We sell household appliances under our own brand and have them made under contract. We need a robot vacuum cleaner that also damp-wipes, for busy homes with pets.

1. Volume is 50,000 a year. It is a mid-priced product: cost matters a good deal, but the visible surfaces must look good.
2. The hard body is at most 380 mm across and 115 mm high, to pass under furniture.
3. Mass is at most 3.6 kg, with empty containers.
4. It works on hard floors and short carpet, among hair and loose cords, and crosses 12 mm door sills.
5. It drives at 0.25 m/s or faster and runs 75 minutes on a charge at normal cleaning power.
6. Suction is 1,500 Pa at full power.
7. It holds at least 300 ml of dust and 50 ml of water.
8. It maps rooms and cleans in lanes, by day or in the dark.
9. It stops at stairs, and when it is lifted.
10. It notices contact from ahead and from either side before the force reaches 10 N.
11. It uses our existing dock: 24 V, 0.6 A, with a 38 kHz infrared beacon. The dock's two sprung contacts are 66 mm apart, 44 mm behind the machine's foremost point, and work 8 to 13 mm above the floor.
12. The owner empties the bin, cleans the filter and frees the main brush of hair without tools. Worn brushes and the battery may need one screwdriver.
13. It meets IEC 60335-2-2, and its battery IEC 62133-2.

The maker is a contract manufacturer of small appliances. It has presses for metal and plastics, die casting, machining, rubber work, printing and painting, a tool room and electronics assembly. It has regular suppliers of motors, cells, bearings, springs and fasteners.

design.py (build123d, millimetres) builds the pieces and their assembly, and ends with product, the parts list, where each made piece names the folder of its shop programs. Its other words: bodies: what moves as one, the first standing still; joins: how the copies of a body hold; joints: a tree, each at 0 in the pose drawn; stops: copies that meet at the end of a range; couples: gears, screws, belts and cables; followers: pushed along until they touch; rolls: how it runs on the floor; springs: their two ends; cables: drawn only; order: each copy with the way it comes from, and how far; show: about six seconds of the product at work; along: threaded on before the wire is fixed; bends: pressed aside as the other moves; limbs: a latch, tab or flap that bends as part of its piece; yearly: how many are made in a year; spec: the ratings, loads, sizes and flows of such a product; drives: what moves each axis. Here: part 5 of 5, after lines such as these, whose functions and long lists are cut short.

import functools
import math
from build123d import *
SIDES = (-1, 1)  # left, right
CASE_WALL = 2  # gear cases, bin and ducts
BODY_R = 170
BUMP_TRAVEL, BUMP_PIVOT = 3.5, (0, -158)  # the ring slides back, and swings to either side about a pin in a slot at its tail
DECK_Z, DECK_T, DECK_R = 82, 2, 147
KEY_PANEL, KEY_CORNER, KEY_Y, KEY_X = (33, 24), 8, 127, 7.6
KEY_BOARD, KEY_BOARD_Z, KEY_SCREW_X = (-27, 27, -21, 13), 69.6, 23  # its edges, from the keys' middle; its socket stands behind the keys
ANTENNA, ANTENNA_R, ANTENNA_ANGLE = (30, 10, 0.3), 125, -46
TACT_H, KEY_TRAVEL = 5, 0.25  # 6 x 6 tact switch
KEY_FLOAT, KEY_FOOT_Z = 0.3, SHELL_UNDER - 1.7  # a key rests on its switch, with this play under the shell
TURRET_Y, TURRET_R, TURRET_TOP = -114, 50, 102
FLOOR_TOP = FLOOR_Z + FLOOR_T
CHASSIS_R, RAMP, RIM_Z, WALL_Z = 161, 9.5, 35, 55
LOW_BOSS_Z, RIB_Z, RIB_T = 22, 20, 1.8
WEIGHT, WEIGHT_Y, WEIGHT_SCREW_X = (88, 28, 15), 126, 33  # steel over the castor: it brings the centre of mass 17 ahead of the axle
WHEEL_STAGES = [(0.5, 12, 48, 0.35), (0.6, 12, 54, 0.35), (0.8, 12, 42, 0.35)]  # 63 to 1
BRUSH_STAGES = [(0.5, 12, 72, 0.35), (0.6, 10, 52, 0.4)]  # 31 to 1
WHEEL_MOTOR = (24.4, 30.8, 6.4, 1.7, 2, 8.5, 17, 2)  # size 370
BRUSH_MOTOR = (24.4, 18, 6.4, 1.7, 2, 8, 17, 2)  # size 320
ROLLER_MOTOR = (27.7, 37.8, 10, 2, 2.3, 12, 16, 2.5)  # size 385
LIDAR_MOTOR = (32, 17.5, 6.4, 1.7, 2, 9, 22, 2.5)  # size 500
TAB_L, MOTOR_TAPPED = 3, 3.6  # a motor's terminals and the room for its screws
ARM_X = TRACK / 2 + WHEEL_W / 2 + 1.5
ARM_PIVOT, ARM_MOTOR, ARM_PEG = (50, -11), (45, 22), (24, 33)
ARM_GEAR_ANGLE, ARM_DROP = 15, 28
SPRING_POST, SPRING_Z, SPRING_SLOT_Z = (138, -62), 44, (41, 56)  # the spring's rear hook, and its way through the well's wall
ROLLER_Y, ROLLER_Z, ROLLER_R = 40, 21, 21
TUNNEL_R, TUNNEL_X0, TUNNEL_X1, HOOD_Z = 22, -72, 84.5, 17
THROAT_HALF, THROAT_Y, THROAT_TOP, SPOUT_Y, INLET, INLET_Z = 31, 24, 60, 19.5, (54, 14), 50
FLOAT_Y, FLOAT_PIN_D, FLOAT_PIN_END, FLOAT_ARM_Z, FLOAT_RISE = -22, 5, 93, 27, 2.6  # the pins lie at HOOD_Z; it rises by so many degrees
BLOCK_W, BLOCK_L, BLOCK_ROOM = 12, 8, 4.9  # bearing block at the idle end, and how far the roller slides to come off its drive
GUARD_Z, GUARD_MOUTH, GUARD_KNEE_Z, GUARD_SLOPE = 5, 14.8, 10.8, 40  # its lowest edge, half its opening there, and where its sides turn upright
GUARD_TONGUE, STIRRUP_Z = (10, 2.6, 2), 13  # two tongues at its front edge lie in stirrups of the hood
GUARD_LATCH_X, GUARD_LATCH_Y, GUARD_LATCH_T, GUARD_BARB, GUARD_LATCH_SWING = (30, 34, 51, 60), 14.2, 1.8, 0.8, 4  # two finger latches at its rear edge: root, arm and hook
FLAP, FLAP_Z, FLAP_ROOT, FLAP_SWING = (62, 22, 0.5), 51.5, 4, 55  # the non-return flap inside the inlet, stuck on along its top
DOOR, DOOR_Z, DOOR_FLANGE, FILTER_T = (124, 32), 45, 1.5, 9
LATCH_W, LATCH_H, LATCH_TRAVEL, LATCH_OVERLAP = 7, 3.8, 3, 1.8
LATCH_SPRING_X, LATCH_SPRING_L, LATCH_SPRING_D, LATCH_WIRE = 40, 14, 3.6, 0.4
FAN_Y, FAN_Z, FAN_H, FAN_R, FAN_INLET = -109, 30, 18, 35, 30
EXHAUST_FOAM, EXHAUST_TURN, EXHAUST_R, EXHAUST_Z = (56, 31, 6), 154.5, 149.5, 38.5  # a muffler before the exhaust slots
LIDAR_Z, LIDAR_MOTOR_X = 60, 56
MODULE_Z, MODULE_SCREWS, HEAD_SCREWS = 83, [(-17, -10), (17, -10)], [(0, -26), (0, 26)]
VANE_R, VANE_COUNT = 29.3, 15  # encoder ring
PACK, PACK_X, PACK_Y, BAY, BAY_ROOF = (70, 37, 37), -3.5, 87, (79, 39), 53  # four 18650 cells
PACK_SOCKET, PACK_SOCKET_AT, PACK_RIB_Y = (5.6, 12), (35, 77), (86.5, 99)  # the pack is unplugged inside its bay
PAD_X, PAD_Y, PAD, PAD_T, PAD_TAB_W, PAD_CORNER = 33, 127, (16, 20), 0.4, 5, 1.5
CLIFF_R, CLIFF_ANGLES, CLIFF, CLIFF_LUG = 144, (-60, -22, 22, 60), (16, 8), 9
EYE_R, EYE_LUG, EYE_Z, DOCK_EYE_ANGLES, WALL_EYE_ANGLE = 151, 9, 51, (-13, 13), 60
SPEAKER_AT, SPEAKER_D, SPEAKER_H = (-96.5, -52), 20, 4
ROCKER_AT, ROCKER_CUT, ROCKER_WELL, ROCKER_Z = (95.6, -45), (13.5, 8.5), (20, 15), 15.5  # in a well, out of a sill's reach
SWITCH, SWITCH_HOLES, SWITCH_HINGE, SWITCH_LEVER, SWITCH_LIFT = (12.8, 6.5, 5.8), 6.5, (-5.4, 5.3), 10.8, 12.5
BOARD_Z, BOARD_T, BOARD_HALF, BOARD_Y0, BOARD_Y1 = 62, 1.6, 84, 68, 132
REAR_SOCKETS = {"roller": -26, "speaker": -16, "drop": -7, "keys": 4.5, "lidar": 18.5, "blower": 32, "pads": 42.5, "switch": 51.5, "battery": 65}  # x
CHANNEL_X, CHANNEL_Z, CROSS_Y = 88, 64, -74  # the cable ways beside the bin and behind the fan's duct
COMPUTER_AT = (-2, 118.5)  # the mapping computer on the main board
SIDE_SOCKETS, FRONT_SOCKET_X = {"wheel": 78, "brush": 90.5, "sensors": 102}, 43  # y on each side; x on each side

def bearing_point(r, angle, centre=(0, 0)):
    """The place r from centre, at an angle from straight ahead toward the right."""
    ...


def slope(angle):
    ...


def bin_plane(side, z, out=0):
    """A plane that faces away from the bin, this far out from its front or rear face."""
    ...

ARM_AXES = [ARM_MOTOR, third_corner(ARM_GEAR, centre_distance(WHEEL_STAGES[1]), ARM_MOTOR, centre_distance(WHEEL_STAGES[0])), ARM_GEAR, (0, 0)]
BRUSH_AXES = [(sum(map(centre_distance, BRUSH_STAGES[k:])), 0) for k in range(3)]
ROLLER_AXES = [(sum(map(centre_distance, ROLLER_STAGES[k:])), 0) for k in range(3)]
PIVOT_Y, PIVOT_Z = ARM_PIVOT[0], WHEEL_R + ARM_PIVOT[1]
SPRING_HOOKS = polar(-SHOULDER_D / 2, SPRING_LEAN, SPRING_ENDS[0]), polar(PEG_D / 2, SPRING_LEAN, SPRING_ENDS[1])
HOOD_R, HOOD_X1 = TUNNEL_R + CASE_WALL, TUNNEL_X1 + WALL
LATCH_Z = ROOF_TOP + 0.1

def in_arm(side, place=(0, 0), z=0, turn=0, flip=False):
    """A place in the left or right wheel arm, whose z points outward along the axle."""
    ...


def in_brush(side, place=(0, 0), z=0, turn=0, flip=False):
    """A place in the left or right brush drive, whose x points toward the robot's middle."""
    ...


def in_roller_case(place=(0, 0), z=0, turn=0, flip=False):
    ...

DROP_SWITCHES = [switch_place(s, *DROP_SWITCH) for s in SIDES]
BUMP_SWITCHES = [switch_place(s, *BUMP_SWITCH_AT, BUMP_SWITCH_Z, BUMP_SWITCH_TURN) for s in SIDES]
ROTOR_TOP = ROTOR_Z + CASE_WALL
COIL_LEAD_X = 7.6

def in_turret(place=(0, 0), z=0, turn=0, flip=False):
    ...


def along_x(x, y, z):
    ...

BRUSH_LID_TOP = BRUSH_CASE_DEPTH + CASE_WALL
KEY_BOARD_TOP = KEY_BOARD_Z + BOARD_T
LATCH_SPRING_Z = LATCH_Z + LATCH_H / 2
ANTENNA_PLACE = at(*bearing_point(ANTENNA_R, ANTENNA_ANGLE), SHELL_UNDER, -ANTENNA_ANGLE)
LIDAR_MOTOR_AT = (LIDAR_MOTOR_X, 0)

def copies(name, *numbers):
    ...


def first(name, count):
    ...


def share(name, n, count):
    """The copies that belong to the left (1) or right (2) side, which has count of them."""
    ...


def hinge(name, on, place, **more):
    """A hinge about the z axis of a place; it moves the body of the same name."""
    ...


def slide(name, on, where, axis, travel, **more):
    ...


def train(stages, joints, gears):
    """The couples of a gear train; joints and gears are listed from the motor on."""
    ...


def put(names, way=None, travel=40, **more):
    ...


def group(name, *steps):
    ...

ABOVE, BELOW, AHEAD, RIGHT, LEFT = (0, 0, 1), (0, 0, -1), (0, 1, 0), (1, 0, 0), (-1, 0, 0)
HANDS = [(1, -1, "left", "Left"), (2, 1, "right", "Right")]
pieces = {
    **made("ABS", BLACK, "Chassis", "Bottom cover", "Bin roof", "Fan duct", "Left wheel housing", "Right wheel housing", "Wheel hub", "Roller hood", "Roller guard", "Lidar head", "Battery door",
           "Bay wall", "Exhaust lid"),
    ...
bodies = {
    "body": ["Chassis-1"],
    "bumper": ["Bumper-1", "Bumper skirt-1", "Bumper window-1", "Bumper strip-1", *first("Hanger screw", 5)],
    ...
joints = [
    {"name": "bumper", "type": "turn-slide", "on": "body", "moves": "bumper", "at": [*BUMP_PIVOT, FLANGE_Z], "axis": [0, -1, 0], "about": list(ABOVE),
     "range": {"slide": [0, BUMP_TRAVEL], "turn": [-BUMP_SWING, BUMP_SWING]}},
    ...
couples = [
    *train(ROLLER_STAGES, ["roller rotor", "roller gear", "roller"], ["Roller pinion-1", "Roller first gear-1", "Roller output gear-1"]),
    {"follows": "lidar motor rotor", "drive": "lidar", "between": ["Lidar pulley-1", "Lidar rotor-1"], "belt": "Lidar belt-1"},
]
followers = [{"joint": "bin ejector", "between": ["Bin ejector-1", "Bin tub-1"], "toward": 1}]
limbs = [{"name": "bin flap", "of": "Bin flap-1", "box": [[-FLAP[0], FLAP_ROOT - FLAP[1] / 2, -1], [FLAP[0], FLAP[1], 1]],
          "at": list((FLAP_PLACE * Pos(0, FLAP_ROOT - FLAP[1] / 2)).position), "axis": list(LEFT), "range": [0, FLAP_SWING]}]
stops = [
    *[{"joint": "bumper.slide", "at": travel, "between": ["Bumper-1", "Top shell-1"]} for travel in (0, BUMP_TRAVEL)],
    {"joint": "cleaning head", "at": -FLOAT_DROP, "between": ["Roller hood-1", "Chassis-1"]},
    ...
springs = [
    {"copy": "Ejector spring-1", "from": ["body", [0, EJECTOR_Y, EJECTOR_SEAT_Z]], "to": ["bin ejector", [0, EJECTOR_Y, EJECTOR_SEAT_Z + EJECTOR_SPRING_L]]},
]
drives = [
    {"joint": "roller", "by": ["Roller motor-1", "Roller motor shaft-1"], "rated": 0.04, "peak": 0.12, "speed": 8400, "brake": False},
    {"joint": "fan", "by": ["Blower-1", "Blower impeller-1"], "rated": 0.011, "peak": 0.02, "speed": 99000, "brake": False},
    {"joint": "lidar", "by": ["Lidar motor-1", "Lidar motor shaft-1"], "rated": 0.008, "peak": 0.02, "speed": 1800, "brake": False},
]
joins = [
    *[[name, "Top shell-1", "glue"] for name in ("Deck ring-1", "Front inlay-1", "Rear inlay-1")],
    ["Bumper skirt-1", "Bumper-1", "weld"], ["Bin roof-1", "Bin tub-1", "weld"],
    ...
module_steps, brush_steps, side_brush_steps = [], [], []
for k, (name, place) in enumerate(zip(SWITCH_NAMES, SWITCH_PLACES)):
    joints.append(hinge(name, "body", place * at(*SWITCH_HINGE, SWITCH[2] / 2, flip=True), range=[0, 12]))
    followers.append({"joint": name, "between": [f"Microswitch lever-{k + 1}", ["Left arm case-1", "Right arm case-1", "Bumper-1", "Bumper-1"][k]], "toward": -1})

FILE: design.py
for n, s, hand, Hand in HANDS:
    arm, wheel, brush, latch, outward, inward = f"{hand} arm", f"{hand} wheel", f"{hand} brush", f"{hand} bin latch", (s, 0, 0), (-s, 0, 0)
    case, cover, housing = f"{Hand} arm case-1", f"{Hand} arm cover-1", f"{Hand} wheel housing-1"
    wheel_joints = [f"{wheel} rotor", f"{wheel} first gear", f"{wheel} second gear", wheel]
    wheel_gears = [f"Motor pinion-{n}", f"Wheel first gear-{n}", f"Wheel second gear-{n}", f"Wheel output gear-{n}"]
    brush_joints = [f"{brush} rotor", f"{brush} gear", brush]
    brush_gears = [f"Motor pinion-{n + 2}", f"Brush first gear-{n}", f"Brush output gear-{n}"]
    bodies |= {
        arm: [case, cover, f"Wheel motor-{n}", f"Short gear pin-{n}", f"Long gear pin-{n}", f"Bearing outer ring-{n}", *share("Arm cover screw", n, 3), *share("Wheel motor screw", n, 2)],
        wheel: [wheel_gears[3], f"Wheel hub-{n}", f"Tyre-{n}", f"Wheel screw-{n}", f"Bearing inner ring-{n}"],
        wheel_joints[0]: [wheel_gears[0], f"Wheel motor shaft-{n}"], wheel_joints[1]: [wheel_gears[1]], wheel_joints[2]: [wheel_gears[2]],
        brush: [brush_gears[2], f"Side brush hub-{n}", f"Side brush screw-{n}", *share("Bristle tuft", n, 3)],
        brush_joints[0]: [brush_gears[0], f"Brush motor shaft-{n}"], brush_joints[1]: [brush_gears[1]],
        f"{hand} key": [f"Key-{n}"], f"{hand} key switch": [f"Tact button-{n}"], latch: [f"Bin latch-{n}"],
    }
    joints += [
        hinge(arm, "body", along_x(s * ARM_X, PIVOT_Y, PIVOT_Z), range=[0, ARM_DROP], lifted=True),
        *[hinge(name, arm, Location(in_arm(s, axis, 4).position, (0, -90, 0))) for name, axis in zip(wheel_joints, ARM_AXES)],
        *[hinge(name, "body", in_brush(s, axis, 4)) for name, axis in zip(brush_joints, BRUSH_AXES)],
        slide(f"{hand} key", "body", (s * KEY_X, KEY_Y, DECK_Z), BELOW, KEY_TRAVEL, range=[-KEY_FLOAT, KEY_TRAVEL]),
        slide(f"{hand} key switch", "body", (s * KEY_X, KEY_Y, KEY_BOARD_TOP + TACT_H), BELOW, KEY_TRAVEL),
        slide(latch, "bin", (s * LATCH_SPRING_X, 0, LATCH_Z), inward, LATCH_TRAVEL),
    ]
    couples += train(WHEEL_STAGES, wheel_joints, wheel_gears) + train(BRUSH_STAGES, brush_joints, brush_gears)
    followers += [{"joint": f"{hand} key switch", "between": [f"Tact button-{n}", f"Key-{n}"], "toward": -1}, {"joint": latch, "between": [f"Bin latch-{n}", "Bin button-1"], "toward": -1}]
    limbs.append({"name": f"{hand} guard latch", "of": "Roller guard-1", "at": [s * GUARD_LATCH_X[1], GUARD_LATCH_Y - GUARD_LATCH_T / 2, GUARD_KNEE_Z], "axis": [0, 0, -s], "range": [0, GUARD_LATCH_SWING],
                  "box": [[min(s * GUARD_LATCH_X[1], s * BODY_R), 0, 0], [max(s * GUARD_LATCH_X[1], s * BODY_R), ROLLER_Y - HOOD_R - 0.5, RIM_Z]]})
    stops += [{"joint": arm, "at": 0, "between": [case, housing]}, {"joint": arm, "at": ARM_DROP, "between": [cover, "Chassis-1"]}]
    springs += [
        {"copy": f"Arm spring-{n}", "from": ["body", [s * SPRING_POST[0], *SPRING_HOOKS[0]]], "to": [arm, [s * SPRING_POST[0], *SPRING_HOOKS[1]]]},
        {"copy": f"Latch spring-{n}", "from": ["bin", [s * LATCH_SPRING_X, 0, LATCH_SPRING_Z]], "to": [latch, [s * (LATCH_SPRING_X + LATCH_SPRING_L), 0, LATCH_SPRING_Z]]},
    ]
    drives += [
        {"joint": wheel, "by": [f"Wheel motor-{n}", f"Wheel motor shaft-{n}"], "rated": 0.15, "peak": 0.5, "speed": 490, "brake": False},
        {"joint": brush, "by": [f"Brush motor-{n}", f"Brush motor shaft-{n}"], "rated": 0.03, "peak": 0.1, "speed": 960, "brake": False},
    ]
    joins += [
        [f"Bearing outer ring-{n}", case, "press"], [f"Bearing inner ring-{n}", wheel_gears[3], "press"], [f"Short gear pin-{n}", case, "press"], [f"Long gear pin-{n}", case, "press"],
        [wheel_gears[0], f"Wheel motor shaft-{n}", "press"], [f"Tyre-{n}", f"Wheel hub-{n}", "overmould"],
        [brush_gears[0], f"Brush motor shaft-{n}", "press"], [f"Short gear pin-{n + 2}", f"Brush case-{n}", "press"],
        *[[f"Side brush hub-{n}", tuft, "overmould"] for tuft in share("Bristle tuft", n, 3)],
        [f"Tact switch-{n}", "Key board-1", "solder"],
        [f"Charging pad-{n}", "Chassis-1", "stake"],  # two tabs are folded over
    ]
    module_steps += [
        group(wheel, put(f"Wheel hub-{n}"), put(f"Tyre-{n}", outward)),  # the tyre is moulded onto the hub
        group(f"{wheel} module", put(case), put([f"Bearing outer ring-{n}", f"Bearing inner ring-{n}"], outward), put([f"Wheel motor-{n}", f"Wheel motor shaft-{n}"], inward),
              put(share("Wheel motor screw", n, 2), outward), put([f"Short gear pin-{n}", f"Long gear pin-{n}"], outward), put(wheel_gears[0], outward), put(wheel_gears[3], outward),
              put(wheel_gears[1], outward), put(wheel_gears[2], outward), put(cover, outward), put(share("Arm cover screw", n, 3), outward), put(f"@{wheel}", inward, 50),
              put(f"Wheel screw-{n}", inward)),
        put(f"@{wheel} module", ABOVE, 80), put(f"Pivot pin-{n}", outward, 70), put(f"Arm spring-{n}", ABOVE), put(f"Spring screw-{n}", ABOVE), put(housing, ABOVE, 60), put(share("Housing screw", n, 2), ABOVE),
    ]
    brush_steps += [
        group(f"{brush} lid", put(f"Brush lid-{n}"), put([f"Brush motor-{n}", f"Brush motor shaft-{n}"], ABOVE), put(share("Brush motor screw", n, 2), BELOW), put(brush_gears[0], BELOW)),
        group(f"{brush} drive", put(f"Brush case-{n}"), put(f"Short gear pin-{n + 2}", ABOVE), put(brush_gears[2], ABOVE), put(brush_gears[1], ABOVE), put(f"@{brush} lid", ABOVE),
              put(share("Brush lid screw", n, 3), ABOVE)),
        put(f"@{brush} drive", ABOVE, 70), put(share("Brush case screw", n, 2), ABOVE),
    ]
    side_brush_steps += [
        group(brush, put(share("Bristle tuft", n, 3)), put(f"Side brush hub-{n}", ABOVE)),  # the hub is moulded round the tufts
        put(f"@{brush}", BELOW), put(f"Side brush screw-{n}", BELOW),
    ]

REARWARD = tuple(bin_plane(-1, DOOR_Z).z_dir)
order = [
    put("Chassis-1"),
    put(first("Charging pad", 2), BELOW), put(["Main switch-1", "Main switch rocker-1"], BELOW), put("Battery socket-1", BELOW, 60), put("Speaker-1", ABOVE, 60),
    put(first("Cliff sensor", 4), ABOVE, 60), put(first("Cliff screw", 4), ABOVE),
    *[put([f"Microswitch-{n}", f"Microswitch lever-{n}"], ABOVE) for n in (1, 2)], put(copies("Switch screw", 1, 2), ABOVE),
    group("castor", put("Castor fork-1"), put("Castor stem-1", BELOW), put("Castor roller-1", BELOW), put("Castor axle-1", RIGHT)),
    put("@castor", BELOW), put("Castor clip-1", AHEAD, 10), put("Front weight-1", ABOVE), put(first("Weight screw", 2), ABOVE),
    put("Ejector spring-1", ABOVE), put("Bin ejector-1", ABOVE), put(first("Ejector screw", 2), ABOVE),
    *brush_steps,
    group("roller drive", put("Roller case-1"), put(["Bearing outer ring-3", "Bearing inner ring-3"], LEFT), put(["Roller motor-1", "Roller motor shaft-1"], RIGHT),
          put(first("Roller motor screw", 2), LEFT), put("Long gear pin-3", LEFT), put("Roller pinion-1", LEFT), put("Roller output gear-1", LEFT), put("Roller first gear-1", LEFT),
          put("Roller cover-1", LEFT), put(first("Roller cover screw", 3), LEFT)),
    group("bay wall", put("Bay wall-1"), put("Inlet gasket-1", (0, -1, 0)), put("Throat boot-1", AHEAD)),
    group("roller housing", put("Roller hood-1"), put("@roller drive", LEFT, 60), put(first("Roller case screw", 2), LEFT), put("@bay wall", (0, -1, 0), 10)),
    put("@roller housing", ABOVE, 70), put(first("Hood screw", 4), ABOVE),
    *module_steps,
    group("duct", put("Fan duct-1"), put("Outlet gasket-1", AHEAD), put("Fan gasket-1", ABOVE)),
    put("Duct gasket-1", ABOVE, 70), put("@duct", ABOVE, 70), put(first("Duct screw", 2), ABOVE), put(first("Fan mount", 3), ABOVE), put(["Blower-1", "Blower impeller-1"], ABOVE, 50), put(first("Blower screw", 3), ABOVE),
    put("Exhaust foam-1", ABOVE, 50), put("Exhaust lid-1", ABOVE), put("Exhaust screw-1", ABOVE), put("Main board-1", ABOVE), put(first("Board screw", 4), ABOVE),
    group("lidar head", put("Lidar rotor-1"), put("Lidar pickup coil-1", ABOVE), put("Lidar range module-1", ABOVE), put(first("Module screw", 2), ABOVE), put("Lidar head-1", ABOVE),
          put(first("Head screw", 2), BELOW)),
    group("lidar", put("Lidar base-1"), put(["Lidar motor-1", "Lidar motor shaft-1"], BELOW), put(first("Lidar motor screw", 2), ABOVE), put("Lidar pulley-1", ABOVE),
          put(["Lidar bearing outer ring-1", "Lidar bearing inner ring-1"], ABOVE), put(["Lidar power coil-1", "Lidar encoder-1"], ABOVE), put("@lidar head", ABOVE),
          put("Lidar belt-1", in_place="wound")),  # the endless belt is stretched over both pulleys
    put("@lidar", ABOVE, 50), put(first("Lidar screw", 4), ABOVE),
    group("key board", put("Key board-1"), *[put([f"Tact switch-{n}", f"Tact button-{n}"], ABOVE) for n in (1, 2)]),
    group("bumper", put("Bumper-1"), put("Bumper skirt-1", BELOW), put("Bumper window-1", AHEAD, 160), put("Bumper strip-1", AHEAD, 160)),
    group("top", put("Top shell-1"), put(["Deck ring-1", "Front inlay-1", "Rear inlay-1"], ABOVE), put("Key-1", BELOW), put("Key-2", BELOW),
          put("@key board", BELOW), put(first("Key board screw", 2), BELOW), put("Antenna-1", BELOW),
          put("@bumper", ABOVE, 80), put(first("Hanger screw", 5), BELOW),
          *[put([f"Microswitch-{n + 2}", f"Microswitch lever-{n + 2}"], path=[[0, 0, -4.5], [-4 * s, -3, 0], [0, 0, -65]]) for n, s, _, _ in HANDS], put(copies("Switch screw", 3, 4), BELOW),
          put("Bumper spring-1", path=[[0, 0, -10], [0, -5, 0], [0, 0, -60]]), put(first("Leaf screw", 2), BELOW),
          put([*first("Dock receiver", 2), "Wall sensor-1"], BELOW, 50), put(first("Sensor screw", 3), BELOW),
          put("Turret foot-1", ABOVE), put("Turret window-1", ABOVE), put("Turret cap-1", ABOVE), put(first("Turret screw", 4), BELOW)),
    put("@top", ABOVE, 100), put(first("Shell screw", 6), BELOW, 70),
    put("Bottom cover-1", BELOW), put(first("Bottom cover screw", 6), BELOW),
    put("Pack foam-1", BELOW, 50), put("Battery plug-1", BELOW, 50), put("Battery pack-1", BELOW, 50), put("Battery door-1", BELOW), put(first("Door screw", 2), BELOW),
    group("bearing block", put("Bearing block-1"), put("Roller bush-1", LEFT)),
    group("roller", put("Roller core-1"), put([*first("Roller blade", 3), *first("Bristle strip", 3)], RIGHT, 150), put("Roller drive cap-1", LEFT), put("Roller idle cap-1", RIGHT),
          put("Roller pin-1", RIGHT), put("@bearing block", RIGHT)),
    put("@roller", path=[[BLOCK_ROOM, 0, 0], [0, 0, -50]]),
    group("guard", put("Roller guard-1"), put("Guard lip-1", (0, 1, 1), 10)),
    put("@guard", path=[[0, -2.6, -0.7], [0, 0, -30]], turn={"at": [0, ROLLER_Y + HOOD_R + GUARD_TONGUE[1] / 2, HOOD_Z - GUARD_TONGUE[2]], "axis": list(RIGHT), "angle": 14}),
    *side_brush_steps,
    group("tank", put("Tank tray-1"), put(first("Tank wick", 3), BELOW), put("Tank lid-1", ABOVE), put(["Tank plug-1", "Vent membrane-1"], ABOVE), put(["Mop tape-1", "Mop cloth-1"], BELOW)),
    put("@tank", BELOW),
    group("bin box", put("Bin tub-1"), put("Bin flap-1", path=[[0, -10, 0], [0, 0, 40]]), put("Bin roof-1", ABOVE), put(first("Bin latch", 2), ABOVE), put(first("Latch spring", 2), ABOVE)),
    group("bin lid", put("Bin top-1"), put("Bin button-1", BELOW)),
    group("filter door", put("Bin door-1"), put("Mesh filter-1", tuple(-v for v in REARWARD)), put("Filter-1", REARWARD)),
    group("bin", put("@bin box"), put("@bin lid", ABOVE), put(first("Bin screw", 4), BELOW), put("@filter door", REARWARD)),
    put("@bin", ABOVE, 80),
]

BEND = 4  # a cable's bend radius, in diameters
SOCKET_Z, PLUG_DEPTH = BOARD_Z + BOARD_T + 2.2, 3
RED, DARK, WHITE = "red plastic", "black plastic", "white plastic"


def cable(d, finish, *corners, body="body", end_on=None):
    """A cable that runs straight from corner to corner and round each in an arc; its end may lie on another body."""
    points = [Vector(corner) for corner in corners]
    ways = [(b - a).normalized() for a, b in zip(points, points[1:])]
    through = [(points[0], ways[0])]
    for corner, before, after in zip(points[1:], ways, ways[1:]):
        reach = BEND * d * slope(before.get_angle(after) / 2)
        through += [(corner - before * reach, before), (corner + after * reach, after)]
    through.append((points[-1], ways[-1]))
    bodies_passed = [body] * (len(through) - 1) + [end_on or body]
    return {"d": d, "finish": finish, "through": [[on, [round(v, 2) for v in place], [round(v, 3) for v in way]] for on, (place, way) in zip(bodies_passed, through)]}


def spot(place, x, y, z):
    return tuple((place * Pos(x, y, z)).position)


def motor_tab(place, motor, side):
    return spot(place, side * motor[0] / 3, 0, 1 - motor[1] - TAB_L)


def switch_tab(place, n, out=0):
    return spot(place, (n - 1) * 5.08, -5 - out, SWITCH[2] / 2)


def from_rear(socket, shift, y):
    """From a socket on the main board's rear edge, straight back to y."""
    return [(REAR_SOCKETS[socket] + shift, along, SOCKET_Z) for along in (BOARD_Y0 + PLUG_DEPTH, y)]


def from_side(side, socket, shift, x):
    return [(side * along, SIDE_SOCKETS[socket] + shift, SOCKET_Z) for along in (BOARD_HALF - PLUG_DEPTH, x)]


def from_front(side, shift, y):
    return [(side * (FRONT_SOCKET_X + shift), along, SOCKET_Z) for along in (BOARD_Y1 - PLUG_DEPTH, y)]


def service_loop(side, shift, z, y, x, end):
    """From a front socket up and back over the board to y, across to x and forward again to end: slack with which the top lifts off."""
    start = side * (FRONT_SOCKET_X + shift)
    return [*from_front(side, shift, BOARD_Y1 + 4), (start, BOARD_Y1 + 4, z), (start, y, z), (side * x, y, z), (side * x, end, z)]


def to_the_back(socket, shift, lane, x, z):
    """Across the roller's hood along a lane, and down into the channel beside the bin."""
    return [*from_rear(socket, shift, lane), (x, lane, SOCKET_Z), (x, 6, z)]


# Rails: the pack gives 14.4 V (12 to 16.8 V) through a 5 A fuse and the main switch's MOSFET; the dock's 24 V charge it with 0.6 A (MAX1873T);
#   5 V, 2 A from an AP63205 on the 14.4 V; 3.3 V, 2 A from an AP63203 on the same. The main switch cuts the pack off.
# Computers: an STM32 runs motors and sensors; an Omega2S+ Linux module (580 MHz, 128 MB) maps and plans, and has the Wi-Fi, with a coaxial lead to the antenna.
# Wheel motors: 14.4 V, a DRV8870 each that limits them to 0.65 A (0.5 N m at the wheel), with their Hall encoders on 3.3 V and timer inputs; two wires and a three-core cable to each side socket.
# Roller motor: 14.4 V, 2 A at most; side brush motors: 14.4 V, 0.5 A at most; lidar motor: 5 V, 0.1 A; an AO3400 and a pair of wires each.
#   The controller holds the 12 V motors to their voltage, and roller and brushes to these currents, by PWM.
# Blower: 14.4 V, 1.9 A, its own driver, with PWM and tachometer lines in a four-core cable.
# Lidar: the power coil on 5 V through an AO3401, which is off when the robot rests, with the data line to the module, and the encoder on 3.3 V, in a cable each; on the rotor a cable from the pickup coil.
# Cliff and wall sensors: 3.3 V, analogue inputs; dock receivers, bump and drop switches and keys (two three-core ribbons): digital inputs; speaker: a PAM8302 on 5 V.
# The front sockets and the keys' take only what is in the top, so that it comes off with three plugs and the antenna's; the others take only what is in the chassis.
# No plug fits a socket with another pin-out: pack JST XH 5; wheels PH 5, blower PH 4, charging pads PH 3, roller PH 2; side brushes ZH 2;
#   lidar GH 7, front sensors GH 6, cliff sensors GH 5, drop switches GH 3, main switch GH 2; keys SH 6, speaker SH 2. Left and right sockets are wired alike.
cables = [
    cable(2.4, DARK, *to_the_back("blower", 0, 35, CHANNEL_X, 50), (CHANNEL_X, CROSS_Y, 50), (20, CROSS_Y, 50), (20, FAN_Y + 5, 50)),
    cable(1.2, WHITE, *to_the_back("lidar", 0, 29.5, CHANNEL_X, 56.2), (CHANNEL_X, CROSS_Y, 56.2), (COIL_LEAD_X, CROSS_Y, 56.2), (COIL_LEAD_X, TURRET_Y, 56.2), (COIL_LEAD_X, TURRET_Y, 64)),
    cable(1.2, WHITE, *to_the_back("lidar", -2.5, 27.8, CHANNEL_X - 2, 54), (CHANNEL_X - 2, CROSS_Y + 2, 54), (-VANE_R, CROSS_Y + 2, 54), (-VANE_R, TURRET_Y, 54), (-VANE_R, TURRET_Y, LIDAR_Z)),
    cable(1.2, WHITE, (13.4, TURRET_Y, ROTOR_TOP + 1), (13.4, TURRET_Y, MODULE_Z), body="lidar"),
    cable(1.2, WHITE, *service_loop(1, 2.4, 75.6, 100, 55.2, 116), (62, 112, 70.5), (104, 78, 70.5), *[(*bearing_point(EYE_R, WALL_EYE_ANGLE - 2), z) for z in (69, EYE_Z + CASE_WALL)]),
    cable(1.1, DARK, (COMPUTER_AT[0] + 11, COMPUTER_AT[1] - 6, SOCKET_Z + 0.6), (COMPUTER_AT[0] + 11, 102, 67.5), (-15, 102, 67.5), (-15, 74, 73.2), (-25, 74, 73.2), (-25, 92, 73.2), (-80, 92, 73.2), spot(ANTENNA_PLACE, 0, 0, -ANTENNA[2])),
]
for k, d, colour in ((-1, 1.6, DARK), (0, 0.9, WHITE), (1, 1.6, RED)):  # the pack's own lead hangs in a loop beside it; a harness goes on from the socket
    (x, y), pack_end, lead_y, step, roof = PACK_SOCKET_AT, PACK_X + PACK[0] / 2 + d / 2, sum(PACK_RIB_Y) / 2 + 1, 1.8 * k, BAY_ROOF + CASE_WALL + 1.6
    cables += [
        cable(d, colour, (pack_end, lead_y + step, 46), (pack_end + 1, lead_y + step, 17.5 - step), (pack_end + 1, y - step, 17.5 - step), (x, y - step, BAY_ROOF - 9)),
        cable(d, colour, (x + PACK_SOCKET[0] / 2, y - step, roof), (48 - step, y - step, roof), (48 - step, 50 - step, roof), (REAR_SOCKETS["battery"] + 3.75 * k, 50 - step, roof + 4),
              *from_rear("battery", 3.75 * k, 62)[::-1]),
    ]
for n, (t, colour) in enumerate(zip(SIDES, (DARK, RED))):  # the two wires of each pair
    roller_tab = motor_tab(in_roller_case(ROLLER_AXES[0], 0, 90), ROLLER_MOTOR, t)
    lidar_tab = motor_tab(in_turret(LIDAR_MOTOR_AT, LIDAR_Z, 90), LIDAR_MOTOR, -t)
    rocker_x, speaker_x, pad_y, key_z = ROCKER_AT[0] + 5 * n, SPEAKER_AT[0] + 3 * t, PAD_Y - PAD[1] / 2 + 1.5, KEY_BOARD_TOP + 2.2
    pad_lane, pad_z = WEIGHT_Y - WEIGHT[1] / 2 - 1.8, 52 - 0.8 * t
    cables += [
        cable(0.8, colour, *from_rear("keys", 1.5 * t, 30), (REAR_SOCKETS["keys"] + 1.5 * t, 30, key_z - 0.8), (REAR_SOCKETS["keys"] + 1.5 * t, 70, key_z - 0.8), (1.5 * t, 105, key_z),
              (1.5 * t, KEY_Y + KEY_BOARD[2] + PLUG_DEPTH, key_z)),
        cable(1.2, colour, *from_rear("pads", 2 * t, 61), (44 + 0.7 * t, 61, pad_z), (44 + 0.7 * t, pad_lane, pad_z), (t * PAD_X, pad_lane, pad_z), (t * PAD_X, pad_lane, 30), (t * PAD_X, pad_y, 22),
              (t * PAD_X, pad_y, FLOOR_TOP + PAD_T)),
        cable(1.2, colour, *from_rear("roller", t, 60), (REAR_SOCKETS["roller"] + t, 60, 46), (roller_tab[0], 56 + 5 * t, 46), roller_tab, end_on="cleaning head"),  # a loop gives the head its slack
        cable(0.9, colour, *to_the_back("lidar", 3 + 0.6 * t, 31.6 + 0.5 * t, CHANNEL_X + 2.5 + 0.5 * t, 59 - t), (CHANNEL_X + 2.5 + 0.5 * t, CROSS_Y, 59 - t), (70 + t, TURRET_Y + 20, lidar_tab[2]),
              (70 + t, *lidar_tab[1:]), lidar_tab),
        cable(0.9, colour, *to_the_back("switch", 0.6 * t, 39 + 0.6 * t, CHANNEL_X + 3, 46 - t), (CHANNEL_X + 3, -22, 46 - t), (rocker_x, ROCKER_AT[1], 46 - t), (rocker_x, ROCKER_AT[1], ROCKER_Z + 16.5)),
        cable(0.8, colour, *to_the_back("speaker", 0.5 * t, 26.4 - 0.6 * t, 0.6 * t - CHANNEL_X, 58), (0.6 * t - CHANNEL_X, -20, 58), (speaker_x, SPEAKER_AT[1], 40), (speaker_x, SPEAKER_AT[1], FLOOR_TOP + SPEAKER_H)),
    ]
    for s, drop, bump in zip(SIDES, DROP_SWITCHES, BUMP_SWITCHES):
        brush_tab = motor_tab(in_brush(s, BRUSH_AXES[0], BRUSH_LID_TOP, 90, True), BRUSH_MOTOR, -s * t)
        cables += [
            cable(1, colour, *from_side(s, "brush", 0.75 * t, 93), (s * 93, SIDE_SOCKETS["brush"] + 2 * t, brush_tab[2]), (s * 76, brush_tab[1], brush_tab[2]), brush_tab),
            cable(0.9, colour, *from_rear("drop", s * (0.5 + n), 23.5 + n), (s * (60 + 2 * n), 23.5 + n, SOCKET_Z), switch_tab(drop, n, 10), switch_tab(drop, n)),
            cable(0.8, colour, *service_loop(s, -0.1 - 1.1 * n, 73, 98 - 1.1 * n, 49.6 + 1.1 * n, 123.5 - 1.8 * n), (*switch_tab(bump, n, 10)[:2], 73), switch_tab(bump, n)),
        ]
for _, s, hand, _ in HANDS:
    encoder = spot(in_arm(s, ARM_MOTOR), 1 - WHEEL_MOTOR[0] / 2, 0, -WHEEL_MOTOR[1] - 1)
    outer_cliff, inner_cliff, receiver = bearing_point(CLIFF_R - 2, s * 57.6), bearing_point(CLIFF_R + 2, s * 20), bearing_point(EYE_R - 1, s * 15)
    cables += [
        *[cable(1.2, colour, *from_side(s, "wheel", 3 * k, 93.3), (s * 93.3, 64 + k, 71.5 + 1.3 * k), (s * 93.3, 13 - 1.3 * k, 71.5 + 1.3 * k), (encoder[0], 13 - 1.3 * k, encoder[2] - 1.3 * k),
                (*encoder[:2], encoder[2] - 1.3 * k), end_on=f"{hand} arm") for k, colour in ((-1, RED), (0, DARK), (1, WHITE))],  # a loop gives the arm its slack
        cable(1.2, WHITE, *from_side(s, "sensors", -1, 106), (*outer_cliff, 56), (*outer_cliff, LOW_BOSS_Z + CASE_WALL)),
        cable(1.2, WHITE, *from_side(s, "sensors", 2, 92), (s * 92, 122, 52), (s * 70, 133, 52), (*inner_cliff, 50), (*inner_cliff, LOW_BOSS_Z + CASE_WALL)),
        cable(1.2, WHITE, *service_loop(s, -3, 75.6, 100, 30.2, 122), (s * 37.6, BOARD_Y1 + 2, 69), (*receiver, 64), (*receiver, EYE_Z + CASE_WALL)),
    ]

product = {
    "name": "Robot vacuum cleaner with laser turret",
    "yearly": 50000,
    "pieces": pieces,
    "bodies": bodies,
    "joins": joins,
    "joints": joints,
    "stops": stops,
    "couples": couples,
    "followers": followers,
    "springs": springs,
    "limbs": limbs,
    "bends": [["Bumper spring-1", "Bumper-1"], ["Throat boot-1", "Roller hood-1"]],
    "drives": drives,
    "rolls": {"along": [0, 1, 0], "wheels": [["left wheel", "Tyre-1"], ["right wheel", "Tyre-2"], ["castor roller", "Castor roller-1"]]},
    "cables": cables,
    "order": order,
    "show": [
        {"move": {"roll": 300, "left brush": -1080, "right brush": 1080, "roller": 2160, "fan": -3600, "lidar": 1080, "bin flap": FLAP_SWING}, "seconds": 2.3, "steady": True},
        {"move": {"bumper.slide": BUMP_TRAVEL}, "seconds": 0.3},
        {"move": {"roll": 150, "bumper.slide": 0, "cleaning head": FLOAT_RISE, "left brush": -1440, "right brush": 1440, "roller": 2880, "fan": -4800, "lidar": 1440}, "seconds": 1.2},
        {"move": {"bin button": LATCH_TRAVEL, "cleaning head": 0, "bin flap": 0}, "seconds": 0.4},
        {"move": {"bin": 65}, "seconds": 1},
        {"move": {"bin": 0}, "seconds": 0.8},
        {"move": {"bin button": 0}, "seconds": 0.3},
    ],
    "spec": {"size": [None, None, TURRET_TOP], "grams": 3200, "volts": 14.4, "watts": 30, "run_hours": 1.25,
             "flows": [{"of": "air", "bar": 0.018, "in": [0, THROAT_Y + 6, INLET_Z], "out": [*bearing_point(EXHAUST_R + EXHAUST_FOAM[2] + 1.5, -EXHAUST_TURN), EXHAUST_Z + 6], "open": {"bin flap": FLAP_SWING}}]},
}
